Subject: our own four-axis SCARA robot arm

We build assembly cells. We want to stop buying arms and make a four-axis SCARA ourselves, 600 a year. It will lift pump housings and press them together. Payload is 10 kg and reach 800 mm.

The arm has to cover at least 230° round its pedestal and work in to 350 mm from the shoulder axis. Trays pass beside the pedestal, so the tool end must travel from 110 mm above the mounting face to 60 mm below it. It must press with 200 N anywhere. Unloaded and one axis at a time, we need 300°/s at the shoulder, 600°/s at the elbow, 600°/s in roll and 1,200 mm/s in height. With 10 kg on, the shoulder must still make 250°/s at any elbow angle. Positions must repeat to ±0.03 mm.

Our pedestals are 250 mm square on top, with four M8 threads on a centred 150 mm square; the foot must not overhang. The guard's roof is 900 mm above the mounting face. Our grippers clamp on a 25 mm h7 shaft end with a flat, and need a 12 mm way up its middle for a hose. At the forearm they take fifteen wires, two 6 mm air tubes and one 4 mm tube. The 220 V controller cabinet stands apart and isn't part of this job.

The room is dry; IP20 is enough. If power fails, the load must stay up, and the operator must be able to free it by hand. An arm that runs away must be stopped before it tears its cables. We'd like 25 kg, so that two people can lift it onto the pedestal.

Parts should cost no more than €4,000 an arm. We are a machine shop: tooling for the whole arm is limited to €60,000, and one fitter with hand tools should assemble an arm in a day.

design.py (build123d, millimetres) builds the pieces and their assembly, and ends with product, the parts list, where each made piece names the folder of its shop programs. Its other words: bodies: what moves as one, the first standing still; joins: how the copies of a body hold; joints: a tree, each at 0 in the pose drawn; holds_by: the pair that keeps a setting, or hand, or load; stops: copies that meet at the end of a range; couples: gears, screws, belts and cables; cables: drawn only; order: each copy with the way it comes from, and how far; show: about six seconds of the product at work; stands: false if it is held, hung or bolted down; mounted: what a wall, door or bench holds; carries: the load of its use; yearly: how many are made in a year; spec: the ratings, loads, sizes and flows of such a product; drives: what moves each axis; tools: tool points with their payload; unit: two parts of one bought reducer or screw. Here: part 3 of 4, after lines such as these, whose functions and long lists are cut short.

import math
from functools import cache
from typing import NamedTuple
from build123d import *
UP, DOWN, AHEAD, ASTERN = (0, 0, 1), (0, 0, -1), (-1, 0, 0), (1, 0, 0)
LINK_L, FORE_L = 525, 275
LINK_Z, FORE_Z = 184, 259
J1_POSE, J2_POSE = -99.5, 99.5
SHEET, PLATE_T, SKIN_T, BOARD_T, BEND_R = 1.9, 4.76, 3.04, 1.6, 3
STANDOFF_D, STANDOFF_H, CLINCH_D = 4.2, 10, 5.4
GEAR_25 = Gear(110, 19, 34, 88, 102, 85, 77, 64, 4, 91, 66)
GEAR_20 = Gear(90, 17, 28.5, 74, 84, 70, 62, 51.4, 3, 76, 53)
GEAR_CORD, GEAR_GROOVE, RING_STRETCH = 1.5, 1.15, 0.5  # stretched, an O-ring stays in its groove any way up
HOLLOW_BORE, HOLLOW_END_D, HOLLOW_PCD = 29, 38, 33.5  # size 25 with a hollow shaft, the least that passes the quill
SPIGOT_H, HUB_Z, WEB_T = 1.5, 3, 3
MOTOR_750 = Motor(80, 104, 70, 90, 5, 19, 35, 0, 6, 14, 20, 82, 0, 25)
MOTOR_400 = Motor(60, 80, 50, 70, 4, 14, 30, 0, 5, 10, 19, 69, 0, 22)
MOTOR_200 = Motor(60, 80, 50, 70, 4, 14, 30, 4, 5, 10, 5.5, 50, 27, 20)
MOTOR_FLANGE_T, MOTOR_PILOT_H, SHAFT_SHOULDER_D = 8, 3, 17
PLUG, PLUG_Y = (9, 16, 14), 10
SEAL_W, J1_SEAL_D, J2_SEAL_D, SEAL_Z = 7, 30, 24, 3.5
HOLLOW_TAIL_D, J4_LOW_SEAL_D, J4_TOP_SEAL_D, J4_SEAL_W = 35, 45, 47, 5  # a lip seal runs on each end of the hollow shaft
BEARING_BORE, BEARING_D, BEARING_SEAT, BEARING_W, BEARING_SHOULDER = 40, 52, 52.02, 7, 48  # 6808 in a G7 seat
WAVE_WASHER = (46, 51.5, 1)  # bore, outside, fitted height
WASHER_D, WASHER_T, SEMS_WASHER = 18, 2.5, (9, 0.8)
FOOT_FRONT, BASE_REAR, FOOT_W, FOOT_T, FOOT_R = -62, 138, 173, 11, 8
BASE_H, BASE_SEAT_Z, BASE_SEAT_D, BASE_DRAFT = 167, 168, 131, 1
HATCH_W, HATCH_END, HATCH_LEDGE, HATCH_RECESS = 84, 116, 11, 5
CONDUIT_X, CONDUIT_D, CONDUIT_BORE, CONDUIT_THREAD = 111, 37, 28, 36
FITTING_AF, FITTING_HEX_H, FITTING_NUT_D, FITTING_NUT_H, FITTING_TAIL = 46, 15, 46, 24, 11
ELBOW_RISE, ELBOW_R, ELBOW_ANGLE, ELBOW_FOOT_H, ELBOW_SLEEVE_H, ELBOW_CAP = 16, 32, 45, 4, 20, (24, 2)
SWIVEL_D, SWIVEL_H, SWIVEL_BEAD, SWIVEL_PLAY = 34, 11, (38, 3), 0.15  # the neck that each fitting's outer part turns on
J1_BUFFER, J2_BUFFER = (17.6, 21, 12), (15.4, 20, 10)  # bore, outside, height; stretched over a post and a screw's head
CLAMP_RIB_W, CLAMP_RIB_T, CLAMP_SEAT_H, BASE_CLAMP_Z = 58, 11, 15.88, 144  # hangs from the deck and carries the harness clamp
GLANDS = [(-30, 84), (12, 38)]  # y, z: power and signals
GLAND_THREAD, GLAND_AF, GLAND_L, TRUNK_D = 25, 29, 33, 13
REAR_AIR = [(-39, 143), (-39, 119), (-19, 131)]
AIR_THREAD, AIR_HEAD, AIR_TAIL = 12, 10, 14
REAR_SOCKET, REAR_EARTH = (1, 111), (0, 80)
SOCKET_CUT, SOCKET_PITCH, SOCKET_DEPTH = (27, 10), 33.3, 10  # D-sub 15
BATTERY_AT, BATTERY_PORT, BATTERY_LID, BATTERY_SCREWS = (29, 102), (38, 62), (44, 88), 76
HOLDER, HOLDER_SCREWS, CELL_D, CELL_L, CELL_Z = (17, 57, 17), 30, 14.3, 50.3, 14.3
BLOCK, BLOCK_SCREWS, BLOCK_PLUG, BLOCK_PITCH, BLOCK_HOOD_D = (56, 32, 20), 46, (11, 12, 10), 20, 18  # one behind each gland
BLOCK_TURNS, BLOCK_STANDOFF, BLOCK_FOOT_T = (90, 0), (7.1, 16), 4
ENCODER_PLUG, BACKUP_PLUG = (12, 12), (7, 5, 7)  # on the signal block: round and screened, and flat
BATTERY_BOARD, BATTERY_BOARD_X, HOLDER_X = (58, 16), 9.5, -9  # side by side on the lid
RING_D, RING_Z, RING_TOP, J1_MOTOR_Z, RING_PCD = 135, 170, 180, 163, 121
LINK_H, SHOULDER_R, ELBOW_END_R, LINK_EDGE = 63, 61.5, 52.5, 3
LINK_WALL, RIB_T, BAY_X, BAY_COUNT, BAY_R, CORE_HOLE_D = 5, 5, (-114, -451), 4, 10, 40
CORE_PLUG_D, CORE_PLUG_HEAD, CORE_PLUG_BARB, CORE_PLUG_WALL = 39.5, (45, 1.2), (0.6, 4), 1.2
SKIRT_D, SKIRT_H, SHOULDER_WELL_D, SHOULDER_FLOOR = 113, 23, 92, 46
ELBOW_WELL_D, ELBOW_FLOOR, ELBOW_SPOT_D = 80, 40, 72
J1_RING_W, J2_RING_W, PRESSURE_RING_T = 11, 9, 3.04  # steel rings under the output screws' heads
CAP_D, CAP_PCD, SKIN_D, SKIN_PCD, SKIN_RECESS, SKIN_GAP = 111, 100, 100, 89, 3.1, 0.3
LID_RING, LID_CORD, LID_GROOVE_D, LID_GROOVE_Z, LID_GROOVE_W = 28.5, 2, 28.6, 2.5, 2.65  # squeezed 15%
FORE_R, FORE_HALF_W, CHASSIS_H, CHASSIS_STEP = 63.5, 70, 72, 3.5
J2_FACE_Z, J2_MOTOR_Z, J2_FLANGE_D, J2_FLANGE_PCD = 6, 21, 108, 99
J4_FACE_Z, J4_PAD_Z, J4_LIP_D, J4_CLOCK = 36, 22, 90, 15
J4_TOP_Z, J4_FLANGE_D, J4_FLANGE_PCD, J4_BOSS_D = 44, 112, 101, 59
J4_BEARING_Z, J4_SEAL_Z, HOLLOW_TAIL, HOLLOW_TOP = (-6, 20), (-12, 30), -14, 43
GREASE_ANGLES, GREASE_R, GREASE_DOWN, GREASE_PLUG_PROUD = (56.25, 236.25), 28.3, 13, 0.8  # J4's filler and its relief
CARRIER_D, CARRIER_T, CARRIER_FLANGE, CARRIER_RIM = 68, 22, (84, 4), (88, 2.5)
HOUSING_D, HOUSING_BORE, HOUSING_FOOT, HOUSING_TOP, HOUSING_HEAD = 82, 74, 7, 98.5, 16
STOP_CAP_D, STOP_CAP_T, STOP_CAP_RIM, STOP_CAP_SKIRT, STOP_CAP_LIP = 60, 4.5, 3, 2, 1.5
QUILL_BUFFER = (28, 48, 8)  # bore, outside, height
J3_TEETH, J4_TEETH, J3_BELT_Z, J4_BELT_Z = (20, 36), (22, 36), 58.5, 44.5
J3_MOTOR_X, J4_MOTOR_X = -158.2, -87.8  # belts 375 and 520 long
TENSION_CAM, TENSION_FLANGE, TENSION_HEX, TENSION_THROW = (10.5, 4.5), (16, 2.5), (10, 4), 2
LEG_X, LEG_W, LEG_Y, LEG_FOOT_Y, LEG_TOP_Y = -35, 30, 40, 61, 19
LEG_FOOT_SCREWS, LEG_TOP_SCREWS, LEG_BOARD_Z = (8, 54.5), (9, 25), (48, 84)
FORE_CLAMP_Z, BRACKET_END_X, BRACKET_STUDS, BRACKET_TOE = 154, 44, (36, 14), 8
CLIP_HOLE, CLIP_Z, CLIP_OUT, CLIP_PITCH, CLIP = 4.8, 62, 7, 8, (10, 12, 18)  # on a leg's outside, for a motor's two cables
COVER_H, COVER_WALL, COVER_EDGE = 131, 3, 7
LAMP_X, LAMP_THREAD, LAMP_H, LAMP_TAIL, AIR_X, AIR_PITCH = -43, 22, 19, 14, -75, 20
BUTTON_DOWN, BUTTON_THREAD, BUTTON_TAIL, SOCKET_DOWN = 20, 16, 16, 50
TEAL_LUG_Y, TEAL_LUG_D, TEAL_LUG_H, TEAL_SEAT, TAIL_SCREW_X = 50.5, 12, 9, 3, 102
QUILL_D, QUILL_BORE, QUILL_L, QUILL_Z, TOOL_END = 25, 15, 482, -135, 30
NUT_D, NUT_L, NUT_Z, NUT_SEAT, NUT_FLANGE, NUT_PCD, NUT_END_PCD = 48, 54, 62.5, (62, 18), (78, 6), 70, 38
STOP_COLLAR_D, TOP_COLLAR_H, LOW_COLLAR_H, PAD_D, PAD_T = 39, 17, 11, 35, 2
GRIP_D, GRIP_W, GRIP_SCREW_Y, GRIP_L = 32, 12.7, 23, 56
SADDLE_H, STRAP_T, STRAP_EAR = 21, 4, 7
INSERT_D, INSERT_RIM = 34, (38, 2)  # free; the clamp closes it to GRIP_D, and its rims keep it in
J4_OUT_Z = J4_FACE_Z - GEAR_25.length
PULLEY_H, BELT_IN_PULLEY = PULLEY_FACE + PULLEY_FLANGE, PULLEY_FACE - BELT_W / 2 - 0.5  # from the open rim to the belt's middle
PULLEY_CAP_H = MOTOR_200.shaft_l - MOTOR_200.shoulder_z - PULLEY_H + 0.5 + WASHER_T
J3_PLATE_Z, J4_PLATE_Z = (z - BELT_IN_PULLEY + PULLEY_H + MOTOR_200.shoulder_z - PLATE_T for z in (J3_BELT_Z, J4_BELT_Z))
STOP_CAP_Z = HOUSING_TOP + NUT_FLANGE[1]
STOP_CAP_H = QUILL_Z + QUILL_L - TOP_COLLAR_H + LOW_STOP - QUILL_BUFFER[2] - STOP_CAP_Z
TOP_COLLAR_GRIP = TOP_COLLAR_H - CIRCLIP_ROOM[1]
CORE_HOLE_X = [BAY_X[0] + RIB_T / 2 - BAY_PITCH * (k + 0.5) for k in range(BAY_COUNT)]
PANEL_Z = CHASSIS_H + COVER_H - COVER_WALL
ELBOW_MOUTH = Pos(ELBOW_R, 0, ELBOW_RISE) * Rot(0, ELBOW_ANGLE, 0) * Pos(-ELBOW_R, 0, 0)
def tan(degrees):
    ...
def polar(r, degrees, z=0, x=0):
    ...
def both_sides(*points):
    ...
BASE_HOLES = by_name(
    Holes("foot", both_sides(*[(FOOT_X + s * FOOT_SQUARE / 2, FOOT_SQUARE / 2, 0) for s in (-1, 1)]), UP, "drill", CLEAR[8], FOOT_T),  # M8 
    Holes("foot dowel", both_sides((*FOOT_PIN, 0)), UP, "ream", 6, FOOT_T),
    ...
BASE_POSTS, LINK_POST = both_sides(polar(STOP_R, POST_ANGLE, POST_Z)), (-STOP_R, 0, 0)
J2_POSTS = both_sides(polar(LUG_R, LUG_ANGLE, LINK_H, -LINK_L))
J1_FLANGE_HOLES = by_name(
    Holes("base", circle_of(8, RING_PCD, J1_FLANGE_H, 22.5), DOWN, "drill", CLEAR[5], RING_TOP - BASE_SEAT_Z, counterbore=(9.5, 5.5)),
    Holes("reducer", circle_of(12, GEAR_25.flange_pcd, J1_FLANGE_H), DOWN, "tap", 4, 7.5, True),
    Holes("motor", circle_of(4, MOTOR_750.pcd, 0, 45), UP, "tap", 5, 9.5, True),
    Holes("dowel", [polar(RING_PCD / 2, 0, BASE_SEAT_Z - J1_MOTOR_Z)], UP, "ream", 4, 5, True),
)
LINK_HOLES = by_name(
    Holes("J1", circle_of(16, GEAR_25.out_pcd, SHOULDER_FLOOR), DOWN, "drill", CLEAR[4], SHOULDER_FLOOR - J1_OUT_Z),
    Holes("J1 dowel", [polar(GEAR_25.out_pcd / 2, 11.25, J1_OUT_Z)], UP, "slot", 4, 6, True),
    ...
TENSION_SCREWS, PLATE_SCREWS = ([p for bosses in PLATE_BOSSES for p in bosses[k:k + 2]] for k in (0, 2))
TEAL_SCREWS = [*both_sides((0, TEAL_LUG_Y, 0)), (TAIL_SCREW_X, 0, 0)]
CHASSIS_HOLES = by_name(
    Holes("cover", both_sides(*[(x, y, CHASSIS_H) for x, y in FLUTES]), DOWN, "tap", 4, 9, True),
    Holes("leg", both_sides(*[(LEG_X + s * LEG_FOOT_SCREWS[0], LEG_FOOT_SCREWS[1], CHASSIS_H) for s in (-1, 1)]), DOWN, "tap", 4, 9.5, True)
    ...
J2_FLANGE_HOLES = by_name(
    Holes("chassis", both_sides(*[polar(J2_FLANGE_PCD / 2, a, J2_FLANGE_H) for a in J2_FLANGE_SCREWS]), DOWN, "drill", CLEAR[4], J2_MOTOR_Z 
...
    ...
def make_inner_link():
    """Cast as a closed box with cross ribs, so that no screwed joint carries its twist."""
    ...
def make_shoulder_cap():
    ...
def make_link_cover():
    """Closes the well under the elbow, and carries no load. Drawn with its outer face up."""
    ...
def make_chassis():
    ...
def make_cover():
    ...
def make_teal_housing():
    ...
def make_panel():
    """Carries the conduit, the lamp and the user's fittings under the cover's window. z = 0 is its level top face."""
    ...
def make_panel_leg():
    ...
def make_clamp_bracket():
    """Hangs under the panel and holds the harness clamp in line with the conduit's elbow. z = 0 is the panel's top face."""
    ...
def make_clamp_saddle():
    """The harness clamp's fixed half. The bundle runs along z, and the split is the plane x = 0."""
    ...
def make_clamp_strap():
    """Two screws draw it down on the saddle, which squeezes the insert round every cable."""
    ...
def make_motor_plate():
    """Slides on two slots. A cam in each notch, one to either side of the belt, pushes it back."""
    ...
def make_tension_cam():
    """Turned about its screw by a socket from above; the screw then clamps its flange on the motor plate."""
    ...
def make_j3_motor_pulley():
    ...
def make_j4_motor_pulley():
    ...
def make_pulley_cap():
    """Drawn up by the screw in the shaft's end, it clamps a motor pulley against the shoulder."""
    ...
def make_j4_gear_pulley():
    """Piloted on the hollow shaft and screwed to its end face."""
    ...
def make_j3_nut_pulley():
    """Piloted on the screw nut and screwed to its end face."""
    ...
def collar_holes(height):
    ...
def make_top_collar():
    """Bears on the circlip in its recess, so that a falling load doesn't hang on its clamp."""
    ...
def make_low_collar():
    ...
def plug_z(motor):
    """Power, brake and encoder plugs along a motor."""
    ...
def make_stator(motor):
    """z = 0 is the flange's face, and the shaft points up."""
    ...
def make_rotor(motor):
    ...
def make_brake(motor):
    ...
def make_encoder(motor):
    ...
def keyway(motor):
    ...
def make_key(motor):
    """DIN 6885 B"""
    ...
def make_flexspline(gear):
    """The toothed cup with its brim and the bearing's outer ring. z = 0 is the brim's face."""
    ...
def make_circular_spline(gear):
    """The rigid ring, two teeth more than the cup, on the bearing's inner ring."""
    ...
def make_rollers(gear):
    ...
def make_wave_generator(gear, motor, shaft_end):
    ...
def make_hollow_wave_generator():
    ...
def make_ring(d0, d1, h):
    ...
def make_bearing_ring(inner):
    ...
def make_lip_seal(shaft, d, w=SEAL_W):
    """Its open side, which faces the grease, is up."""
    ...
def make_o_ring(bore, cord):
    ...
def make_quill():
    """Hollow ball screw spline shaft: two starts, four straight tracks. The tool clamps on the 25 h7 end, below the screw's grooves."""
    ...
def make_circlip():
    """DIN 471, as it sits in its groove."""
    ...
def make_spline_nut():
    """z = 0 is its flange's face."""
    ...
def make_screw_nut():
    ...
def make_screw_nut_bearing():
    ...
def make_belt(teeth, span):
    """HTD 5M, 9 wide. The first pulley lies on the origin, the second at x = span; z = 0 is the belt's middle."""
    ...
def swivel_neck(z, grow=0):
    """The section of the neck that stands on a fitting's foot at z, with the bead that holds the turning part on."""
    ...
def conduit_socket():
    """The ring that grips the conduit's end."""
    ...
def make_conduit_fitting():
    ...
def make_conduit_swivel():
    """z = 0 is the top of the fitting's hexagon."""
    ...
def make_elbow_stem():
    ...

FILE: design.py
def make_conduit_elbow():
    """Turns on its stem, so that its mouth keeps facing the arch."""
    bend, r = Axis((ELBOW_R, 0, ELBOW_RISE), (0, 1, 0)), (CONDUIT_THREAD - 1) / 2
    with BuildPart() as elbow:
        disc(FITTING_NUT_D, ELBOW_FOOT_H + SWIVEL_PLAY, ELBOW_SLEEVE_H)
        chamfer(elbow.edges().sort_by(Axis.Z)[-1], 2)
        with Locations(Plane(bend.position, z_dir=(-1, 0, tan(ELBOW_ANGLE / 2))).offset(ELBOW_R)):  # the round cover on the outside of the bend
            Cylinder(ELBOW_CAP[0] / 2, r + ELBOW_CAP[1], align=ON_BASE)
        for radius, mode in ((r, Mode.ADD), (CONDUIT_BORE / 2, Mode.SUBTRACT)):
            with BuildSketch(Plane.XY.offset(ELBOW_RISE)):
                Circle(radius)
            revolve(axis=bend, revolution_arc=ELBOW_ANGLE, mode=mode)
        disc(CONDUIT_BORE, 0, ELBOW_RISE, mode=Mode.SUBTRACT)
        turned(*swivel_neck(ELBOW_FOOT_H, SWIVEL_PLAY), mode=Mode.SUBTRACT)
        add(ELBOW_MOUTH * Pos(0, 0, -SWIVEL_PLAY) * conduit_socket())
    return elbow.part


def make_cable_insert():
    """Lies in a harness clamp, which squeezes its rubber by 16%: it then holds each cable with 50 to 110 N. z = 0 is its middle."""
    r, rim, half = INSERT_D / 2, INSERT_RIM[0] / 2, GRIP_W / 2
    end = half + INSERT_RIM[1]
    with BuildPart() as insert:
        turned((0, -end), (rim, -end), (rim, -half), (r, -half), (r, half), (rim, half), (rim, end), (0, end))
        for d, lay_r, angle in BUNDLE.values():
            with Locations(polar(lay_r, angle)):
                Hole(d / 2)
    return insert.part


def make_gland():
    r = GLAND_AF / 2
    with BuildPart() as gland:
        hexagon(GLAND_AF, 0, 7)
        hexagon(GLAND_AF, 14, GLAND_L)
        disc(GLAND_THREAD + 2, 7, 14)
        turned((0, 0), (r + 3, 0), (r + 3, GLAND_L - 9), (r + 0.5, GLAND_L - 4), (r - 2, GLAND_L - 1.2), (r - 5, GLAND_L), (0, GLAND_L), mode=Mode.INTERSECT)
        disc(GLAND_THREAD, -9, 0)
        Hole(TRUNK_D / 2 + 0.25)
    return gland.part


def make_air_fitting(tube):
    """Push-in bulkhead union."""
    with BuildPart() as fitting:
        hexagon(AIR_THREAD + 1, 0, 3)
        turned((0, -AIR_TAIL), (AIR_THREAD / 2, -AIR_TAIL), (AIR_THREAD / 2, AIR_HEAD - 3), (4, AIR_HEAD - 3), (4, AIR_HEAD - 1.5), (5.8, AIR_HEAD - 1.5), (5.8, AIR_HEAD), (0, AIR_HEAD))
        Hole(tube / 2 + 0.05)
    return fitting.part


def make_lamp():
    with BuildPart() as lamp:
        disc(LAMP_THREAD + 5, 0, LAMP_H)
        fillet(lamp.edges().sort_by(Axis.Z)[-1], 10)
        disc(LAMP_THREAD, -LAMP_TAIL, 0)
    return lamp.part


def make_button():
    with BuildPart() as button:
        turned((0, -BUTTON_TAIL), (BUTTON_THREAD / 2, -BUTTON_TAIL), (BUTTON_THREAD / 2, 0), (9, 0), (9, 5), (8, 6), (6.5, 6), (6.5, 7.5), (0, 7.5))
    return button.part


def make_socket():
    """D-sub 15; z = 0 is its flange's face, behind the sheet."""
    with BuildPart() as socket:
        with BuildSketch():
            RectangleRounded(SOCKET_PITCH + 6, SOCKET_CUT[1] + 2.5, 1.5)
        extrude(amount=-4)
        with BuildSketch(Plane.XY.offset(-SOCKET_DEPTH)):
            RectangleRounded(SOCKET_CUT[0] - 2, SOCKET_CUT[1] - 2, 2.5)
        extrude(amount=SOCKET_DEPTH + 7)
        with Locations((0, 0, 7)):
            Box(SOCKET_CUT[0] - 6, SOCKET_CUT[1] - 5, 2, mode=Mode.SUBTRACT)
        drill(SOCKET_HOLES)
    return socket.part


def make_jack_post():
    """Holds a D-sub socket to its sheet, and takes the plug's locking screw."""
    with BuildPart() as post:
        hexagon(5, 0, 4.5)
        disc(3, -5, 0)
        disc(3, 1, 4.5, mode=Mode.SUBTRACT)
    return post.part


def block_body():
    """A trunk ends in the hood under it."""
    with BuildPart() as block:
        Box(*BLOCK, align=ON_BASE)
        disc(BLOCK_HOOD_D, -6, 0)
        disc(TRUNK_D + 0.5, -6, 0, mode=Mode.SUBTRACT)
        drill(BLOCK_HOLES)
    return block.part


def make_plug_block():
    """The power block: six square four-pole plugs, each keyed for its own socket, stand on it a finger apart."""
    with BuildPart() as block:
        add(block_body())
        with Locations((0, 0, BLOCK[2])), GridLocations(BLOCK_PITCH, BLOCK_PITCH, 3, 2):
            Box(*BLOCK_PLUG, align=ON_BASE)
    return block.part


def make_signal_block():
    """Four round screened plugs for the encoders and a small flat one for the cell. None of them enters the power block, nor a power plug this one."""
    with BuildPart() as block:
        add(block_body())
        with Locations((0, 0, BLOCK[2])), GridLocations(2 * BLOCK_PITCH, BLOCK_PITCH, 2, 2):
            Cylinder(ENCODER_PLUG[0] / 2, ENCODER_PLUG[1], align=ON_BASE)
        with Locations((0, -BLOCK_PITCH / 2, BLOCK[2])):
            Box(*BACKUP_PLUG, align=ON_BASE)
    return block.part


def make_cable_clip():
    """Pushed into a hole in sheet, it holds a power cable and an encoder cable clear of it. z = 0 is the sheet's face."""
    wide, out, high = CLIP
    with BuildPart() as clip:
        with BuildSketch(Plane.YZ):
            with Locations((0, out / 2)):
                RectangleRounded(high, out, 3)
            for y, d in ((-CLIP_PITCH / 2, POWER_D), (CLIP_PITCH / 2, SIGNAL_D)):
                with Locations((y, CLIP_OUT)):
                    Circle(d / 2, mode=Mode.SUBTRACT)
        extrude(amount=wide / 2, both=True)
        turned((0, 0), (CLIP_HOLE / 2, 0), (CLIP_HOLE / 2, -SHEET), (CLIP_HOLE / 2 + 0.4, -SHEET), (CLIP_HOLE / 2 - 0.8, -SHEET - 3), (0, -SHEET - 3))
    return clip.part

def make_core_plug():
    """Snaps into a core hole under the link, and keeps dirt out of the bay. z = 0 is the link's underside."""
    r, (head, thick), (barb, lead) = CORE_PLUG_D / 2, CORE_PLUG_HEAD, CORE_PLUG_BARB
    with BuildPart() as cap:
        turned((0, -thick), (head / 2 - thick, -thick), (head / 2, 0), (r, 0), (r, LINK_WALL), (r + barb, LINK_WALL), (r - barb, LINK_WALL + lead), (0, LINK_WALL + lead))
        disc(CORE_PLUG_D - 2 * CORE_PLUG_WALL, 0, LINK_WALL + lead, mode=Mode.SUBTRACT)
    return cap.part


def make_cell_holder():
    with BuildPart() as holder:
        Box(*HOLDER, align=ON_BASE)
        with Locations((0, 0, CELL_Z)):
            Cylinder(CELL_D / 2 + 0.05, CELL_L + 0.1, rotation=(90, 0, 0), mode=Mode.SUBTRACT)
        drill(HOLDER_THREADS)
    return holder.part


def make_cell():
    with BuildPart() as cell:
        disc(CELL_D, 0, CELL_L - 1.2)
        disc(5, 0, CELL_L)
    return cell.part


def make_earth_lug():
    with BuildPart() as lug:
        disc(8, 0, 0.8)
        with Locations((3, 0)):
            Box(8, 4, 0.8, align=(Align.MIN, Align.CENTER, Align.MIN))
        with Locations((6, 0)):
            Box(6, 4, 4, align=(Align.MIN, Align.CENTER, Align.MIN))
        Hole(2.15)
    return lug.part


# ================================================================ standard parts
def socket_head(points, key, top, deep):
    with BuildPart() as screw:
        turned(*points)
        with BuildSketch(Plane.XY.offset(top)):
            RegularPolygon(key / 2, 6, major_radius=False)
        extrude(amount=-deep, mode=Mode.SUBTRACT)
    return screw.part


def shank(d, length):
    return [(0, -length), (0.38 * d, -length), (d / 2, 0.12 * d - length)]


@cache
def cap_screw(d, length):
    """ISO 4762"""
    r, key = {3: (2.75, 2.5), 4: (3.5, 3), 5: (4.25, 4), 10: (8, 8)}[d]
    return socket_head([*shank(d, length), (d / 2, 0), (r, 0), (r, 0.9 * d), (0.9 * r, d), (0, d)], key, d, 0.55 * d)


@cache
def button_screw(d, length):
    """ISO 7380"""
    r, h, key = {3: (2.85, 1.65, 2), 4: (3.8, 2.2, 2.5)}[d]
    return socket_head([*shank(d, length), (d / 2, 0), (r, 0), (r, 0.15 * h), (0.9 * r, 0.4 * h), (0.42 * r, h), (0, h)], key, h, 0.6 * h)


@cache
def sunk_screw(length):
    """ISO 10642 M3"""
    return socket_head([*shank(3, length), (1.5, -1.86), (3.36, 0), (0, 0)], 2, 0, 1.3)


def make_grease_plug():
    """ISO 4026 M4x4"""
    return socket_head([*shank(4, 4), (2, 0), (0, 0)], 2, 0, 1.5)


def make_stud():
    """Self-clinching, M4x10; z = 0 is its flush head."""
    with BuildPart() as stud:
        disc(4, 0, 10)
        chamfer(stud.edges().sort_by(Axis.Z)[-1], 0.45)
    return stud.part


@cache
def dowel(d, length):
    """ISO 2338"""
    with BuildPart() as pin:
        disc(d, 0, length)
        chamfer(pin.edges().filter_by(GeomType.CIRCLE), 0.1 * d)
    return pin.part


@cache
def nut(d, af, h):
    with BuildPart() as ring:
        hexagon(af, 0, h)
        Hole(d / 2)
    return ring.part


def make_lock_nut():
    """ISO 10511 M4"""
    with BuildPart() as ring:
        hexagon(7, 0, 3.2)
        cone(6.6, 3.2, 5, 15)
        Hole(2)
    return ring.part


def make_sems_screw():
    with BuildPart() as screw:
        add(cap_screw(4, 12))
        disc(SEMS_WASHER[0], -SEMS_WASHER[1], 0)
    return screw.part


def make_clinch_nut():
    with BuildPart() as ring:
        turned((2, -0.9), (CLINCH_D / 2, -0.9), (CLINCH_D / 2, 0), (3.95, 0), (3.95, 2), (2, 2))
    return ring.part


# ================================================================ where everything sits, with the arm folded square
FLIP = Rot(180, 0, 0)
BASE = Location()
HATCH = Pos(0, 0, HATCH_RECESS - SHEET)
REAR = Location(Plane.YZ.offset(BASE_REAR))
BLOCKS = [REAR * Pos(y, z, SHEET - BLOCK_STANDOFF[1]) * Rot(0, 0, turn) * FLIP for (y, z), turn in zip(GLANDS, BLOCK_TURNS)]
FITTING = Pos(CONDUIT_X, 0, BASE_SEAT_Z)
BATTERY = REAR * Pos(*BATTERY_AT, SHEET)
CELL_HOLDER = BATTERY * Pos(HOLDER_X, 0, 0) * FLIP
J1_MOTOR = Pos(0, 0, J1_MOTOR_Z)
J1_GEAR = Pos(0, 0, RING_TOP)
LINK = Rot(0, 0, J1_POSE) * Pos(0, 0, LINK_Z)
J1_OUT = J1_GEAR * Rot(0, 0, J1_POSE)
J1_LID = LINK * Pos(0, 0, SHOULDER_FLOOR)
J2_LID = LINK * Pos(-LINK_L, 0, ELBOW_FLOOR) * FLIP
CAP = LINK * Pos(0, 0, LINK_H - SKIN_RECESS)
SKIN = LINK * Pos(-LINK_L, 0, SKIN_RECESS) * FLIP
FORE = LINK * Pos(-LINK_L, 0, FORE_Z - LINK_Z) * Rot(0, 0, J2_POSE)
J2_FLANGE = FORE * Pos(0, 0, J2_FACE_Z)
J2_GEAR = J2_FLANGE * FLIP
J2_OUT = J2_FLANGE * Rot(0, 0, -J2_POSE) * FLIP
J2_MOTOR = FORE * Pos(0, 0, J2_MOTOR_Z) * FLIP
AXIS = FORE * Pos(-FORE_L, 0, 0)
J4_FLANGE = AXIS * Pos(0, 0, J4_FACE_Z)
J4_GEAR = J4_FLANGE * FLIP
CARRIER = AXIS * Pos(0, 0, J4_OUT_Z)
SPLINE = CARRIER * Pos(0, 0, -CARRIER_T)
HOUSING = AXIS * Pos(0, 0, J4_TOP_Z)
NUT = AXIS * Pos(0, 0, NUT_Z)
STOP_CAP = AXIS * Pos(0, 0, STOP_CAP_Z)
NUT_PULLEY, GEAR_PULLEY = (AXIS * Pos(0, 0, z + BELT_IN_PULLEY) * FLIP for z in (J3_BELT_Z, J4_BELT_Z))
QUILL = AXIS * Pos(0, 0, QUILL_Z)
TOP_COLLAR = QUILL * Pos(0, 0, QUILL_L - TOP_COLLAR_H)
LOW_COLLAR = QUILL * Pos(0, 0, TOOL_END)
PLATES = [FORE * Pos(J3_MOTOR_X, 0, J3_PLATE_Z), FORE * Pos(J4_MOTOR_X, 0, J4_PLATE_Z)]
BELT_MOTORS = [plate * Pos(0, 0, PLATE_T) * Rot(0, 0, turn) * FLIP for plate, turn in zip(PLATES, (-90, 90))]
PULLEY_CAPS = [motor * Pos(0, 0, MOTOR_200.shoulder_z + PULLEY_H) for motor in BELT_MOTORS]
TENSIONERS = [FORE * Pos(x, y, z + PLATE_T) * Rot(0, 0, math.copysign(90, y)) for x, y, z in TENSION_SCREWS]
LEGS = [FORE * Pos(LEG_X, 0, CHASSIS_H) * Rot(0, 0, turn) for turn in (0, 180)]
LEG_INSIDE = Location(Plane((0, LEG_Y - SHEET, 0), x_dir=(1, 0, 0), z_dir=(0, -1, 0)))
BRAKE_PCB = LEGS[1] * LEG_INSIDE * Pos(0, sum(LEG_BOARD_Z) / 2, STANDOFF_H - SHEET)
BATTERY_PCB = BATTERY * Pos(BATTERY_BOARD_X, 0, SHEET - STANDOFF_H) * FLIP * Rot(0, 0, 90)
PANEL = FORE * Pos(0, 0, PANEL_Z)
GRIPS = [Pos(CONDUIT_X, 0, BASE_CLAMP_Z), FORE * Pos(0, 0, FORE_CLAMP_Z) * Rot(0, 0, 180)]
CLAMPS = [grip * Pos(0, 0, -GRIP_W / 2) for grip in GRIPS]
CLIPS = [leg * Pos(0, LEG_Y, CLIP_Z) * Rot(-90, 0, 180) for leg in LEGS]
BUTTON = PANEL * SLOPE * Pos(-BUTTON_DOWN, 0, 0)
SOCKETS = [REAR * Pos(*REAR_SOCKET, 0) * Rot(0, 0, 90), PANEL * SLOPE * Pos(-SOCKET_DOWN, 0, -SHEET) * Rot(0, 0, 90)]
AIR = [REAR * Pos(y, z, SHEET) for y, z in REAR_AIR] + [PANEL * Pos(p) for p in PANEL_AIR]
EARTHS = [REAR * Pos(*REAR_EARTH, 0) * FLIP * Rot(0, 0, 90), LEGS[0] * LEG_INSIDE * Pos(0, LEG_BOARD_Z[0], 0)]
J1_SHAFT_END = J1_MOTOR_Z + MOTOR_750.shaft_l - RING_TOP
J2_SHAFT_END = J2_FACE_Z - J2_MOTOR_Z + MOTOR_400.shaft_l
CAM_WASHERS = [J1_GEAR * Pos(0, 0, J1_SHAFT_END + WEB_T), J2_GEAR * Pos(0, 0, J2_SHAFT_END + WEB_T)]


def at(place, holes, above=0):
    """Places for screws in a set of holes: on the counterbore's floor, or so far above the mouth."""
    way = Vector(holes.way)
    return [place * Location(Plane(Vector(p) + way * (holes.counterbore[1] - above), z_dir=-way)) for p in holes.points]


def under(place, h):
    """The place of a nut, h high, behind the sheet that a fitting stands on."""
    return place * Pos(0, 0, -SHEET - h)


def spot(place, x=0, y=0, z=0):
    return tuple((place * Pos(x, y, z)).position)


# ================================================================ cables
def lay(body, place, d, *corners):
    """Points and headings along straight runs, joined by bends of 3.4 diameters' radius."""
    corners = [Vector(spot(place, *c)) for c in corners]
    ways = [(b - a).normalized() for a, b in zip(corners, corners[1:])]
    marks = [(corners[0], ways[0])]
    for corner, a, b in zip(corners[1:], ways, ways[1:]):
        half, r = math.radians(a.get_angle(b)) / 2, 3.4 * d
        middle = corner + (b - a).normalized() * r * (1 / math.cos(half) - 1)
        marks += [(corner - a * r * math.tan(half), a), (middle, (a + b).normalized()), (corner + b * r * math.tan(half), b)]
    return [[body, list(p), list(way)] for p, way in marks + [(corners[-1], ways[-1])]]


def conduit_marks():
    """Body, point, heading and sideways direction along the conduit's middle, from the base up."""
    marks = [("base", (FITTING * Pos(0, 0, FITTING_HEX_H + FITTING_NUT_H - 8)).position, Vector(UP))]
    marks += [(body, Vector(p), Vector(way).normalized()) for body, p, way in CONDUIT_ARCH]
    for body, place in (("elbow", ELBOW_MOUTH * Pos(0, 0, FITTING_NUT_H - 8)), ("elbow", ELBOW_MOUTH), ("forearm", Pos(0, 0, ELBOW_RISE))):
        marks.append((body, (PANEL * place).position, -Plane(PANEL * place).z_dir))
    side, sides = Plane(PANEL).x_dir, []
    for body, p, way in reversed(marks):
        side = (side - way * side.dot(way)).normalized()
        sides.insert(0, side)
    twist, count = side.get_signed_angle(Vector(AHEAD), Vector(UP)), len(CONDUIT_ARCH) + 1
    return [(body, p, way, side.rotate(Axis((0, 0, 0), way), twist * max(1 - k / count, 0))) for k, ((body, p, way), side) in enumerate(zip(marks, sides))]


def through_conduit(name, finish, in_base, in_forearm):
    """A cable at its place in the bundle, straight through both clamps. in_base and in_forearm: the height of its first corner past the clamp, then its others."""
    d, r, angle = BUNDLE[name]
    u, v, _ = polar(r, angle)
    inside = [[body, list(p + side * u - way.cross(side) * v), list(way)] for body, p, way, side in conduit_marks()]
    x, y, z = inside[0][1]
    below = lay("base", BASE, d, *reversed(in_base[1:]), (x, y, in_base[0]), (x, y, z))
    above = lay("forearm", FORE, d, (u, v, PANEL_Z + ELBOW_RISE), (u, v, in_forearm[0]), *in_forearm[1:])
    return d, finish, below[:-1] + inside + above[1:]


def block_plugs(block, columns, high):
    return [spot(block, x * BLOCK_PITCH, y * BLOCK_PITCH / 2, BLOCK[2] + high) for x in columns for y in (-1, 1)]


def through_clip(clip, hole, *ends):
    """Two corners in line with a clip's lower (-1) or upper (1) hole."""
    return [(x, *local(clip, 0, hole * CLIP_PITCH / 2, CLIP_OUT)[1:]) for x in ends]


def down_to(plug_at, z):
    return [(*plug_at[:2], z), plug_at]


def level_to(plug_at, x):
    return [(x, *plug_at[1:]), plug_at]


def across_to(plug_at, y):
    return [(plug_at[0], y, plug_at[2]), plug_at]


def local(place, *point):
    """A point of a piece, in the forearm's own frame."""
    return spot(FORE.inverse() * place, *point)


def motor_plug(place, motor, which, way):
    """Where a cable leaves a motor's power (0), brake (1) or encoder (2) plug."""
    middle = Vector(spot(place, motor.square / 2 + PLUG[0] / 2 + 0.5, PLUG_Y * (which - 1), plug_z(motor)[which]))
    return tuple(middle + Vector(way) * (PLUG[1] / 2 - 2 if way == ASTERN else PLUG[2] / 2))


def harness():
    """Every lead that ends on the rear plate lies in a loop, so that the plate draws back 100 with all of them plugged in."""
    j2, j3, j4 = (FORE.inverse() * place for place in (J2_MOTOR, *BELT_MOTORS))
    p1, e1 = (motor_plug(J1_MOTOR, MOTOR_750, k, DOWN) for k in (0, 2))
    p2, e2 = (motor_plug(j2, MOTOR_400, k, UP) for k in (0, 2))
    p3, b3, e3 = (motor_plug(j3, MOTOR_200, k, ASTERN) for k in range(3))
    p4, b4, e4 = (motor_plug(j4, MOTOR_200, k, ASTERN) for k in range(3))
    power, signal = block_plugs(BLOCKS[0], (-1, 0, 1), BLOCK_PLUG[2]), block_plugs(BLOCKS[1], (-1, 1), ENCODER_PLUG[1])
    backup_plug = block_plugs(BLOCKS[1], (0,), BACKUP_PLUG[2])[0]
    j4_clip, j3_clip = CLIPS
    feed, brake_3, brake_4, button, lamp = (local(BRAKE_PCB, *p, BOARD_T) for p in BRAKE_PLUGS)
    cell, _, backup = (spot(BATTERY_PCB, *p, BOARD_T) for p in BATTERY_PLUGS)
    air = [spot(place, 0, 0, -AIR_TAIL + 4) for place in AIR[:3]] + [local(place, 0, 0, -AIR_TAIL + 4) for place in AIR[3:]]
    earth, leg_earth = spot(EARTHS[0], 12, 0, 2), local(EARTHS[1], 12, 0, 2)
    user, panel_user = spot(SOCKETS[0], 0, 0, -SOCKET_DEPTH), local(SOCKETS[1], -8, -4, -7)
    holder = spot(CELL_HOLDER, 0, -HOLDER[1] / 2, HOLDER[2] - 3)
    power_sheath, signal_sheath, earth_sheath = "orange rubber", "green rubber", "#9acd32 rubber"
    return [
        (CONDUIT_D, "black plastic", [[body, list(p), list(way)] for body, p, way, side in conduit_marks()[:-2]]),
        *[(TRUNK_D, "black rubber", lay("base", BASE, TRUNK_D, spot(REAR, y, z, SHEET + GLAND_L - 6), spot(block))) for (y, z), block in zip(GLANDS, BLOCKS)],
        through_conduit("J2 power", power_sheath, [120, (52, 39, 98), *level_to(power[3], 65)], [131, (42, 9, 118), *down_to(p2, 91)]),
        through_conduit("J3 power", power_sheath, [118, (69, 21, 91), *level_to(power[4], 64)], [116, *through_clip(j3_clip, -1, -10, -61), *level_to(p3, -135)]),
        through_conduit("J4 power", power_sheath, [113, (54, 47, 118), *level_to(power[2], 58)], [125, (0, 48, 123), *through_clip(j4_clip, -1, -22, -64), *level_to(p4, -69)]),
        through_conduit("J2 encoder", signal_sheath, [125, (29, -43, 45), *level_to(signal[0], 81)], [130, *down_to(e2, 122)]),
        through_conduit("J3 encoder", signal_sheath, [121, *level_to(signal[1], 41)], [116, *through_clip(j3_clip, 1, -16, -45), *level_to(e3, -146)]),
        through_conduit("J4 encoder", signal_sheath, [126, (53, 63, 71), *level_to(signal[2], 81)], [116, *through_clip(j4_clip, 1, -14, -50), *level_to(e4, -63)]),
        through_conduit("brakes", "grey rubber", [110, (45, 14, 144), *level_to(power[5], 69)], [118, *across_to(feed, 41)]),
        through_conduit("earth", earth_sheath, [128, (56, 12, 42), *level_to(EARTH_LOOP, 99), earth], [132, *level_to(leg_earth, -6)]),
        through_conduit("user", "grey rubber", [93, (94, 50, 87), (29, -16, 71), *level_to(user, 112)], [91, (-49, -21, 139), (-55, -24, 162), panel_user]),
        through_conduit("air 1", "blue rubber", [112, (74, 69, 122), *level_to(air[0], 69)], [87, (-59, 33, 156), *down_to(air[3], 172)]),
        through_conduit("air 2", "blue rubber", [123, (93, 54, 71), (71, -5, 113), *level_to(air[1], 106)], [138, (-44, 14, 92), (-54, 6, 161), *down_to(air[4], 173)]),
        through_conduit("air 3", "blue rubber", [119, (87, 44, 81), *level_to(air[2], 78)], [110, *down_to(air[5], 178)]),
        (POWER_D, power_sheath, lay("base", BASE, POWER_D, *down_to(p1, 75)[::-1], (55, 3, 20), (17, -62, 37), *level_to(power[0], 55))),
        (SIGNAL_D, signal_sheath, lay("base", BASE, SIGNAL_D, *down_to(e1, 55)[::-1], (38, -14, 3), *level_to(signal[3], -6))),
        (EARTH_D, earth_sheath, lay("base", BASE, EARTH_D, *level_to(power[1], 66)[::-1], *level_to(EARTH_LOOP, 83), earth)),
        (LEAD_D, "red rubber", lay("base", BASE, LEAD_D, *down_to(holder, 141)[::-1], (126, 47, 160), *level_to(cell, 117))),
        (LEAD_D, "red rubber", lay("base", BASE, LEAD_D, *level_to(backup, 126)[::-1], (75, 37, 123), *level_to(backup_plug, 78))),
        (LEAD_D, "yellow rubber", lay("forearm", FORE, LEAD_D, *across_to(brake_3, -1)[::-1], (-56, -32, 168), *level_to(b3, -99))),
        (LEAD_D, "brown rubber", lay("forearm", FORE, LEAD_D, *across_to(brake_4, -1)[::-1], *level_to(b4, -59))),
        (LEAD_D, "black rubber", lay("forearm", FORE, LEAD_D, *across_to(button, -20)[::-1], (-33, -3, 150), *[local(BUTTON, 0, 4, -BUTTON_TAIL - z) for z in (8, 0)])),
        (LEAD_D, "white rubber", lay("forearm", FORE, LEAD_D, *across_to(lamp, -20)[::-1], *down_to((LAMP_X, -4, PANEL_Z - LAMP_TAIL), 182))),
    ]


if __name__ == "__main__":
    stator_200, rotor_200, brake_200, encoder_200 = make_stator(MOTOR_200), make_rotor(MOTOR_200), make_brake(MOTOR_200), make_encoder(MOTOR_200)
    flexspline_25, rollers_25, spline_25, key_5 = make_flexspline(GEAR_25), make_rollers(GEAR_25), make_circular_spline(GEAR_25), make_key(MOTOR_200)
    lid, washer, gland, plate, leg = make_access_lid(), make_cam_washer(), make_gland(), make_motor_plate(), make_panel_leg()
    air_6, air_4, socket, lug, clinch = make_air_fitting(6), make_air_fitting(4), make_socket(), make_earth_lug(), make_clinch_nut()
    inner_ring, outer_ring, standoff = make_bearing_ring(True), make_bearing_ring(False), make_ring(3, STANDOFF_D, STANDOFF_H)
    insert, saddle, strap, stud, clip = make_cable_insert(), make_clamp_saddle(), make_clamp_strap(), make_stud(), make_cable_clip()
    sems, stop_post, j2_post, grease_plug = make_sems_screw(), make_stop_post(), make_j2_stop_post(), make_grease_plug()
    jack_post, lock_nut, tension_cam, pulley_cap, block_standoff = make_jack_post(), make_lock_nut(), make_tension_cam(), make_pulley_cap(), make_ring(4, *BLOCK_STANDOFF)
    brim_25, out_25, brim_20, out_20 = (make_o_ring(d - RING_STRETCH, GEAR_CORD) for gear in (GEAR_25, GEAR_20) for d in (gear.flange_ring, gear.out_ring))
    lid_ring, core_plug = make_o_ring(LID_RING, LID_CORD), make_core_plug()
    j1_stop, j2_stop = LINK * Pos(LINK_POST) * FLIP, at(FORE, CHASSIS_HOLES["stop"])[0]
    assembly = Compound(children=[
        BASE * make_base(),  # Base-1
        HATCH * make_bottom_plate(),  # Bottom plate-1
        *[p * button_screw(4, 10) for p in at(BASE, BASE_HOLES["bottom plate"], SHEET)],  # Bottom plate screw
        REAR * make_rear_plate(),  # Rear plate-1
        *[p * cap_screw(4, 8) for p in at(BASE, BASE_HOLES["rear plate"], SHEET)],  # Rear plate screw
        *[p * cap_screw(4, 6) for p in at(BASE, BASE_HOLES["earth"])],  # Frame earth screw
        *[REAR * Pos(y, z, SHEET) * gland for y, z in GLANDS],  # Cable gland
        *[under(REAR * Pos(y, z, SHEET), 5) * nut(GLAND_THREAD, 30, 5) for y, z in GLANDS],  # Gland nut
        *[REAR * Pos(y, z, SHEET) * FLIP * block_standoff for y, z in BLOCK_STANDOFFS],  # Block standoff
        BLOCKS[0] * make_plug_block(),  # Plug block-1
        BLOCKS[1] * make_signal_block(),  # Signal block-1
        *[p * cap_screw(4, 12) for place in BLOCKS for p in at(place, BLOCK_HOLES)],  # Plug block screw
        *[AIR[k] * air_6 for k in (0, 1, 3, 4)],  # Air fitting 6
        *[AIR[k] * air_4 for k in (2, 5)],  # Air fitting 4
        *[under(p, 4) * nut(AIR_THREAD, 14, 4) for p in AIR],  # Air fitting nut
        *[p * socket for p in SOCKETS],  # User socket
        *[p * jack_post for s in SOCKETS for p in at(s, SOCKET_HOLES, SHEET)],  # Jack post
        *[p * lug for p in EARTHS],  # Earth lug
        *[p * Pos(0, 0, -SHEET) * FLIP * button_screw(4, 10) for p in EARTHS],  # Earth screw
        *[p * Pos(0, 0, 0.8) * lock_nut for p in EARTHS],  # Earth nut
        BATTERY * make_battery_lid(),  # Battery lid-1
        *[under(BATTERY * Pos(p), 0) * FLIP * clinch for p in BATTERY_LID_HOLES],  # Clinch nut
        *[BATTERY * Pos(x, y, SHEET) * button_screw(4, 8) for x, y, z in BATTERY_LID_HOLES],  # Battery lid screw
        CELL_HOLDER * make_cell_holder(),  # Cell holder-1
        *[p * button_screw(3, 5) for p in at(CELL_HOLDER, HOLDER_THREADS, SHEET)],  # Cell holder screw
        CELL_HOLDER * Pos(0, CELL_L / 2, CELL_Z) * Rot(90, 0, 0) * make_cell(),  # Encoder cell-1
        *[BATTERY_PCB * Pos(x, y, -STANDOFF_H) * standoff for x, y, z in BATTERY_BOARD_HOLES],  # Standoff
        BATTERY_PCB * make_battery_board(),  # Battery board-1
        *[BATTERY_PCB * Pos(x, y, BOARD_T) * button_screw(3, 6) for x, y, z in BATTERY_BOARD_HOLES],  # Board screw
        *[Pos(p) * stop_post for p in BASE_POSTS],  # Stop post
        FITTING * make_conduit_fitting(),  # Conduit fitting-1
        FITTING * Pos(0, 0, FITTING_HEX_H) * make_conduit_swivel(),  # Conduit swivel-1
        # harness clamps: the first copies are the base's, the second the forearm's
        *[p * saddle for p in CLAMPS],  # Clamp saddle
        *[p * insert for p in (GRIPS[0] * Rot(0, 180, 0), GRIPS[1] * Rot(0, 0, 180))],  # Cable insert
        *[p * strap for p in CLAMPS],  # Clamp strap
        *[p * cap_screw(4, 35) for place in CLAMPS for p in at(place, STRAP_HOLES)],  # Clamp screw
        # J1
        J1_MOTOR * make_j1_flange(),  # J1 flange-1
        *[p * cap_screw(5, 16) for p in at(J1_MOTOR, J1_FLANGE_HOLES["base"])],  # J1 flange screw
        *[p * dowel(4, 10) for p in at(BASE, BASE_HOLES["flange dowel"], -5.7)],  # Dowel 4
        J1_MOTOR * Pos(0, 0, SEAL_Z) * make_lip_seal(MOTOR_750.shaft, J1_SEAL_D),  # J1 shaft seal-1
        J1_MOTOR * make_stator(MOTOR_750),  # J1 motor stator-1
        J1_MOTOR * make_rotor(MOTOR_750),  # J1 motor rotor-1
        J1_MOTOR * make_encoder(MOTOR_750),  # J1 encoder-1
        *[p * cap_screw(5, 16) for p in at(J1_MOTOR, J1_FLANGE_HOLES["motor"], MOTOR_FLANGE_T)],  # J1 motor screw
        J1_MOTOR * keyway(MOTOR_750) * make_key(MOTOR_750),  # Key 6-1
        J1_GEAR * flexspline_25,  # J1 flexspline-1
        J1_GEAR * rollers_25,  # J1 crossed rollers-1
        J1_OUT * spline_25,  # J1 circular spline-1
        J1_GEAR * make_wave_generator(GEAR_25, MOTOR_750, J1_SHAFT_END),  # J1 wave generator-1
        J1_GEAR * Pos(0, 0, GEAR_GROOVE / 2) * brim_25,  # J1 brim O ring-1
        J1_GEAR * Pos(0, 0, GEAR_25.length - GEAR_GROOVE / 2) * out_25,  # J1 output O ring-1
        *[p * cap_screw(4, 25) for p in at(J1_MOTOR, J1_FLANGE_HOLES["reducer"], GEAR_25.ring_h)],  # J1 reducer screw
        *[p * washer for p in CAM_WASHERS],  # Cam washer
        *[p * Pos(0, 0, WASHER_T) * cap_screw(5, 12) for p in CAM_WASHERS],  # Cam screw
        # inner link
        LINK * make_inner_link(),  # Inner link-1
        *[p * dowel(4, 10) for p in at(LINK, LINK_HOLES["J1 dowel"], -5)],  # Dowel 4
        J1_LID * make_j1_pressure_ring(),  # J1 pressure ring-1
        *[p * cap_screw(4, 25) for p in at(LINK, LINK_HOLES["J1"], PRESSURE_RING_T)],  # J1 output screw
        *[p * dowel(3, 10) for p in at(LINK, LINK_HOLES["J2 dowel"], -5)],  # Dowel 3
        J2_LID * make_j2_pressure_ring(),  # J2 pressure ring-1
        *[p * cap_screw(3, 20) for p in at(LINK, LINK_HOLES["J2"], PRESSURE_RING_T)],  # J2 output screw
        *[p * lid for p in (J1_LID, J2_LID)],  # Access lid
        *[p * Pos(0, 0, -LID_GROOVE_Z - LID_GROOVE_W / 2) * lid_ring for p in (J1_LID, J2_LID)],  # Lid O ring
        *[p * cap_screw(3, 8) for place in (J1_LID, J2_LID) for p in at(place, LID_HOLES)],  # Lid screw
        CAP * make_shoulder_cap(),  # Shoulder cap-1
        *[p * sunk_screw(8) for p in at(CAP, CAP_HOLES, -0.04)],  # Cap screw
        SKIN * make_link_cover(),  # Link cover-1
        *[p * sunk_screw(8) for p in at(SKIN, SKIN_HOLES, -0.04)],  # Link cover screw
        *[LINK * Pos(x, 0, 0) * core_plug for x in CORE_HOLE_X],  # Core plug
        j1_stop * stop_post,  # Stop post-3
        j1_stop * make_ring(*J1_BUFFER),  # J1 buffer-1
        j2_stop * cap_screw(10, 16),  # Forearm stop screw-1
        j2_stop * make_ring(*J2_BUFFER),  # J2 buffer-1
        *[LINK * Pos(p) * j2_post for p in J2_POSTS],  # J2 stop post
        # J2
        FORE * make_chassis(),  # Forearm chassis-1
        J2_FLANGE * make_j2_flange(),  # J2 flange-1
        *[p * cap_screw(4, 16) for p in at(J2_FLANGE, J2_FLANGE_HOLES["chassis"])],  # J2 flange screw
        *[p * dowel(4, 10) for p in at(FORE, CHASSIS_HOLES["dowel"], -5.7)],  # Dowel 4
        J2_MOTOR * Pos(0, 0, SEAL_Z) * make_lip_seal(MOTOR_400.shaft, J2_SEAL_D),  # J2 shaft seal-1
        J2_MOTOR * make_stator(MOTOR_400),  # J2 motor stator-1
        J2_MOTOR * make_rotor(MOTOR_400),  # J2 motor rotor-1
        J2_MOTOR * make_encoder(MOTOR_400),  # J2 encoder-1
        *[p * cap_screw(4, 16) for p in at(J2_FLANGE, J2_FLANGE_HOLES["motor"], MOTOR_FLANGE_T)],  # J2 motor screw

        *[p * keyway(motor) * key_5 for p, motor in zip((J2_MOTOR, *BELT_MOTORS), (MOTOR_400, MOTOR_200, MOTOR_200))],  # Key 5
        J2_GEAR * make_flexspline(GEAR_20),  # J2 flexspline-1
        J2_GEAR * make_rollers(GEAR_20),  # J2 crossed rollers-1
        J2_OUT * make_circular_spline(GEAR_20),  # J2 circular spline-1
        J2_GEAR * make_wave_generator(GEAR_20, MOTOR_400, J2_SHAFT_END),  # J2 wave generator-1
        J2_GEAR * Pos(0, 0, GEAR_GROOVE / 2) * brim_20,  # Brim O ring-1
        J2_GEAR * Pos(0, 0, GEAR_20.length - GEAR_GROOVE / 2) * out_20,  # Output O ring-1
        *[p * cap_screw(3, 16) for p in at(J2_FLANGE, J2_FLANGE_HOLES["reducer"])],  # J2 reducer screw
        # J4
        J4_FLANGE * make_j4_flange(),  # J4 flange-1
        J4_GEAR * Rot(0, 0, J4_CLOCK) * flexspline_25,  # J4 flexspline-1
        J4_GEAR * rollers_25,  # J4 crossed rollers-1
        J4_GEAR * spline_25,  # J4 circular spline-1
        J4_GEAR * make_hollow_wave_generator(),  # J4 wave generator-1
        J4_GEAR * Pos(0, 0, GEAR_GROOVE / 2) * brim_25,  # J4 brim O ring-1
        J4_GEAR * Pos(0, 0, GEAR_25.length - GEAR_GROOVE / 2) * out_25,  # J4 output O ring-1
        *[p * cap_screw(4, 30) for p in at(J4_FLANGE, J4_FLANGE_HOLES["reducer"])],  # J4 reducer screw
        *[AXIS * Pos(0, 0, z) * inner_ring for z in J4_BEARING_Z],  # Bearing inner ring
        *[AXIS * Pos(0, 0, z) * outer_ring for z in J4_BEARING_Z],  # Bearing outer ring
        AXIS * Pos(0, 0, J4_BEARING_Z[1] + BEARING_W) * make_ring(*WAVE_WASHER),  # Wave washer-1
        CARRIER * make_spline_carrier(),  # Spline carrier-1
        AXIS * Pos(0, 0, J4_SEAL_Z[0]) * make_lip_seal(HOLLOW_TAIL_D, J4_LOW_SEAL_D, J4_SEAL_W),  # J4 lower seal-1
        AXIS * Pos(0, 0, J4_SEAL_Z[1] + J4_SEAL_W) * FLIP * make_lip_seal(HOLLOW_END_D, J4_TOP_SEAL_D, J4_SEAL_W),  # J4 upper seal-1
        *[at(CARRIER, port, GREASE_PLUG_PROUD)[0] * grease_plug for port in GREASE_PORTS],  # Grease plug
        *[p * dowel(4, 10) for p in at(CARRIER, CARRIER_HOLES["dowel"], -9.7)],  # Dowel 4
        *[p * cap_screw(4, 10) for p in at(CARRIER, CARRIER_HOLES["reducer"])],  # Carrier screw
        SPLINE * make_spline_nut(),  # Spline nut-1
        *[p * cap_screw(5, 10) for p in at(SPLINE, SPLINE_NUT_HOLES)],  # Spline nut screw
        GEAR_PULLEY * make_j4_gear_pulley(),  # J4 gear pulley-1
        *[p * cap_screw(3, 10) for p in at(GEAR_PULLEY, GEAR_PULLEY_HOLES)],  # Gear pulley screw
        # J3
        HOUSING * make_nut_housing(),  # Nut housing-1
        *[p * dowel(4, 10) for p in at(J4_FLANGE, J4_FLANGE_HOLES["housing dowel"], -5.7)],  # Dowel 4
        *[p * cap_screw(4, 14) for p in at(J4_FLANGE, J4_FLANGE_HOLES["housing"], HOUSING_FOOT)],  # Housing screw
        QUILL * make_quill(),  # Quill-1
        NUT * make_screw_nut(),  # Screw nut-1
        NUT * make_screw_nut_bearing(),  # Screw nut bearing-1
        STOP_CAP * make_stop_cap(),  # Stop cap-1
        *[p * cap_screw(4, 16) for p in at(HOUSING, HOUSING_HOLES["nut"], NUT_FLANGE[1] + STOP_CAP_RIM)],  # Nut bearing screw
        NUT_PULLEY * make_j3_nut_pulley(),  # J3 nut pulley-1
        *[p * cap_screw(4, 12) for p in at(NUT, NUT_END_HOLES, NUT_PULLEY_HOLES.depth)],  # Nut pulley screw
        TOP_COLLAR * make_top_collar(),  # Top collar-1
        LOW_COLLAR * make_low_collar(),  # Low collar-1
        *[at(p, collar_holes(h)[0])[0] * cap_screw(4, 12) for p, h in ((TOP_COLLAR, TOP_COLLAR_GRIP), (LOW_COLLAR, LOW_COLLAR_H))],  # Collar screw
        TOP_COLLAR * Pos(0, 0, TOP_COLLAR_GRIP) * make_circlip(),  # Quill circlip-1
        STOP_CAP * Pos(0, 0, STOP_CAP_H) * make_ring(*QUILL_BUFFER),  # Quill buffer-1
        LOW_COLLAR * Pos(0, 0, LOW_COLLAR_H) * make_ring(QUILL_D + 0.2, PAD_D, PAD_T),  # Collar pad-1
        # belt drives: the first copies are J3's, the second J4's
        *[p * plate for p in PLATES],  # Motor plate
        *[FORE * Pos(x, y, z + PLATE_T + SEMS_WASHER[1]) * sems for x, y, z in PLATE_SCREWS],  # Plate screw
        *[p * Pos(-TENSION_THROW, 0, 0) * tension_cam for p in TENSIONERS],  # Tension cam
        *[p * Pos(0, 0, TENSION_CAM_H) * cap_screw(4, 20) for p in TENSIONERS],  # Tension screw
        *[p * stator_200 for p in BELT_MOTORS],  # Belt motor stator
        *[p * rotor_200 for p in BELT_MOTORS],  # Belt motor rotor
        *[p * brake_200 for p in BELT_MOTORS],  # Belt motor brake
        *[p * encoder_200 for p in BELT_MOTORS],  # Belt motor encoder
        *[p * cap_screw(4, 12) for place in PLATES for p in at(place, PLATE_HOLES, MOTOR_FLANGE_T)],  # Belt motor screw
        PULLEY_CAPS[0] * FLIP * make_j3_motor_pulley(),  # J3 motor pulley-1
        PULLEY_CAPS[1] * FLIP * make_j4_motor_pulley(),  # J4 motor pulley-1
        *[p * pulley_cap for p in PULLEY_CAPS],  # Pulley cap
        *[p * Pos(0, 0, PULLEY_CAP_H) * cap_screw(5, 12) for p in PULLEY_CAPS],  # Pulley cap screw
        AXIS * Pos(0, 0, J3_BELT_Z) * make_belt(J3_TEETH[::-1], FORE_L + J3_MOTOR_X),  # J3 belt-1
        AXIS * Pos(0, 0, J4_BELT_Z) * make_belt(J4_TEETH[::-1], FORE_L + J4_MOTOR_X),  # J4 belt-1
        # panel and covers
        *[p * leg for p in LEGS],  # Panel leg
        *[p * cap_screw(4, 10) for p in at(FORE, CHASSIS_HOLES["leg"], SHEET)],  # Leg screw
        *[under(PANEL * Pos(x, y, -SHEET), 0) * FLIP * clinch for x, y, z in PANEL_LEG_HOLES],  # Clinch nut
        *[BRAKE_PCB * Pos(x, y, -STANDOFF_H) * standoff for x, y, z in BRAKE_BOARD_HOLES],  # Standoff
        BRAKE_PCB * make_brake_board(),  # Brake board-1
        *[BRAKE_PCB * Pos(x, y, BOARD_T) * button_screw(3, 6) for x, y, z in BRAKE_BOARD_HOLES],  # Board screw
        PANEL * make_panel(),  # Panel-1
        *[under(PANEL * SLOPE * Pos(p), 0) * FLIP * clinch for p in ROOF_HOLES],  # Clinch nut
        *[PANEL * Pos(p) * button_screw(4, 8) for p in PANEL_LEG_HOLES],  # Panel screw
        PANEL * make_elbow_stem(),  # Elbow stem-1
        PANEL * make_conduit_elbow(),  # Conduit elbow-1
        under(PANEL, 6) * Rot(0, 0, 30) * nut(CONDUIT_THREAD, 41, 6),  # Elbow nut-1
        *[PANEL * Pos(p) * FLIP * stud for p in PANEL_STUDS],  # Bracket stud
        PANEL * make_clamp_bracket(),  # Clamp bracket-1
        *[PANEL * Pos(x, y, -2 * SHEET) * FLIP * lock_nut for x, y, z in PANEL_STUDS],  # Bracket nut
        *[FORE * Location(Plane(p, z_dir=ASTERN)) * clinch for p in both_sides((SADDLE_H + SHEET, GRIP_SCREW_Y, FORE_CLAMP_Z))],  # Clinch nut
        *[p * clip for p in CLIPS],  # Cable clip
        PANEL * Pos(LAMP_X, 0, 0) * make_lamp(),  # Power lamp-1
        under(PANEL * Pos(LAMP_X, 0, 0), 5) * nut(LAMP_THREAD, 27, 5),  # Lamp nut-1
        BUTTON * make_button(),  # Brake button-1
        under(BUTTON, 3) * nut(BUTTON_THREAD, 19, 3),  # Button nut-1
        FORE * Pos(0, 0, CHASSIS_H) * make_cover(),  # Forearm cover-1
        *[p * cap_screw(4, 10) for p in at(FORE, CHASSIS_HOLES["cover"], COVER_WALL)],  # Cover screw
        *[PANEL * SLOPE * Pos(x, y, COVER_WALL) * button_screw(4, 8) for x, y, z in ROOF_HOLES],  # Roof screw
        AXIS * make_teal_housing(),  # Teal housing-1
        *[AXIS * Pos(x, y, -TEAL_SEAT) * FLIP * cap_screw(3, 8) for x, y, z in TEAL_SCREWS],  # Teal housing screw
    ])


# ================================================================ the product
def each(name, last, first=1):
    return [f"{name}-{k}" for k in range(first, last + 1)]


def one(*names, copy=1):
    return [f"{name}-{copy}" for name in names]


def put(copies, way=UP, travel=40):
    return {"put": [copies] if isinstance(copies, str) else copies, "from": list(way), "travel": travel}


def group(name, way, travel, *steps):
    return [{"group": name, "steps": list(steps)}, put("@" + name, way, travel)]


def made(material, finish, **more):
    return {"material": material, "finish": finish, **more}


def bought(name, finish, material, grams, *listed):
    return {"bought": name, "finish": finish, "material": material, "grams": grams, **({"threads": list(listed)} if listed else {})}


def male(d, length, pitch, start=0):
    return thread(True, d, (0, 0, -start), (0, 0, -length), pitch)


def female(d, length, pitch):
    return thread(False, d, (0, 0, 0), (0, 0, length), pitch)


def hinge(name, on, moves, place, swing=None, pose=0):
    return {"name": name, "type": "hinge", "on": on, "moves": moves, "at": spot(place), "axis": UP, **({"range": [-swing - pose, swing - pose]} if swing else {})}


WHITE, STEEL, ALUMINIUM = "#eeeeee paint", "steel C45", "aluminium 6061-T6"
SERVO_750 = "AC servo motor 220 V 750 W, 2.39 N m, 6500 rpm, with 23-bit multi-turn absolute encoder"
SERVO_400 = "AC servo motor 220 V 400 W, 1.27 N m, 6500 rpm, with 23-bit multi-turn absolute encoder"
SERVO_200 = "AC servo motor 220 V 200 W, 0.64 N m, 6500 rpm, with 24 V brake of 1.3 N m and 23-bit multi-turn absolute encoder"
REDUCER_J1 = "strain wave reducer size 25, 80:1, high-torque hat type with crossed roller bearing"
REDUCER_J2 = "strain wave reducer size 20, 50:1, high-torque hat type with crossed roller bearing"
REDUCER_J4 = "strain wave reducer size 25, 30:1, hat type with hollow shaft 29 and crossed roller bearing"
FITTING_STRAIGHT, FITTING_ELBOW = "swivel conduit fitting M36x1.5, straight", "swivel conduit fitting M36x1.5, 45 degrees"
BALL_SCREW = "high-speed ball screw spline shaft 25, lead 25, with rotary nut for 3800 rpm"
BEARING = "ball bearing 6808-2RS, 40 x 52 x 7"

made_pieces = {
    "Base": made("aluminium A356", WHITE, threads=threads(BASE_HOLES["conduit"])),
    "Bottom plate": made("steel DC01", "zinc steel"),
    "Rear plate": made("steel DC01", "zinc steel"),
    "Battery lid": made("steel DC01", "zinc steel"),
    "Battery board": made("FR4", "green plastic"),
    "J1 flange": made(STEEL, "chrome"),
    "Cam washer": made("free-cutting steel 11SMnPb30", "blackened steel"),
    "Inner link": made("aluminium A356", WHITE),
    "J1 pressure ring": made("structural steel S355", "zinc steel"),
    "J2 pressure ring": made("structural steel S355", "zinc steel"),
    "Access lid": made(ALUMINIUM, "aluminium"),
    "Shoulder cap": made("aluminium 5052-H32", WHITE),
    "Link cover": made("aluminium 5052-H32", WHITE),
    "Forearm chassis": made("aluminium A356", WHITE),
    "J2 flange": made(ALUMINIUM, "aluminium"),
    "J4 flange": made(ALUMINIUM, "aluminium"),
    "Spline carrier": made(ALUMINIUM, "aluminium"),
    "Nut housing": made(ALUMINIUM, "aluminium"),
    "Stop cap": made(ALUMINIUM, "aluminium"),
    "J3 motor pulley": made(ALUMINIUM, "grey anodised aluminium"),
    "J3 nut pulley": made(ALUMINIUM, "grey anodised aluminium"),
    "J4 motor pulley": made(ALUMINIUM, "grey anodised aluminium"),
    "J4 gear pulley": made(ALUMINIUM, "grey anodised aluminium"),
    "Pulley cap": made("free-cutting steel 11SMnPb30", "blackened steel"),
    "Motor plate": made("steel DC01", "zinc steel"),
    "Tension cam": made("free-cutting steel 11SMnPb30", "blackened steel"),
    "Top collar": made("stainless steel 303", "stainless steel"),
    "Low collar": made("stainless steel 303", "stainless steel"),
    "Panel": made("structural steel S355", "zinc steel"),
    "Panel leg": made("structural steel S355", "zinc steel"),
    "Brake board": made("FR4", "green plastic"),
    "Forearm cover": made("PC-ABS V0", "#eeeeee plastic"),
    "Teal housing": made("PC-ABS V0", "#12a0aa plastic"),
    "Stop post": made("alloy steel 42CrMo4", "zinc steel"),  # from quenched and tempered bar
    "J2 stop post": made("alloy steel 42CrMo4", "zinc steel"),
    "Clamp bracket": made("structural steel S355", "zinc steel"),
    "Clamp saddle": made("aluminium 5052-H32", "aluminium"),
    "Clamp strap": made("aluminium 5052-H32", "aluminium"),
}
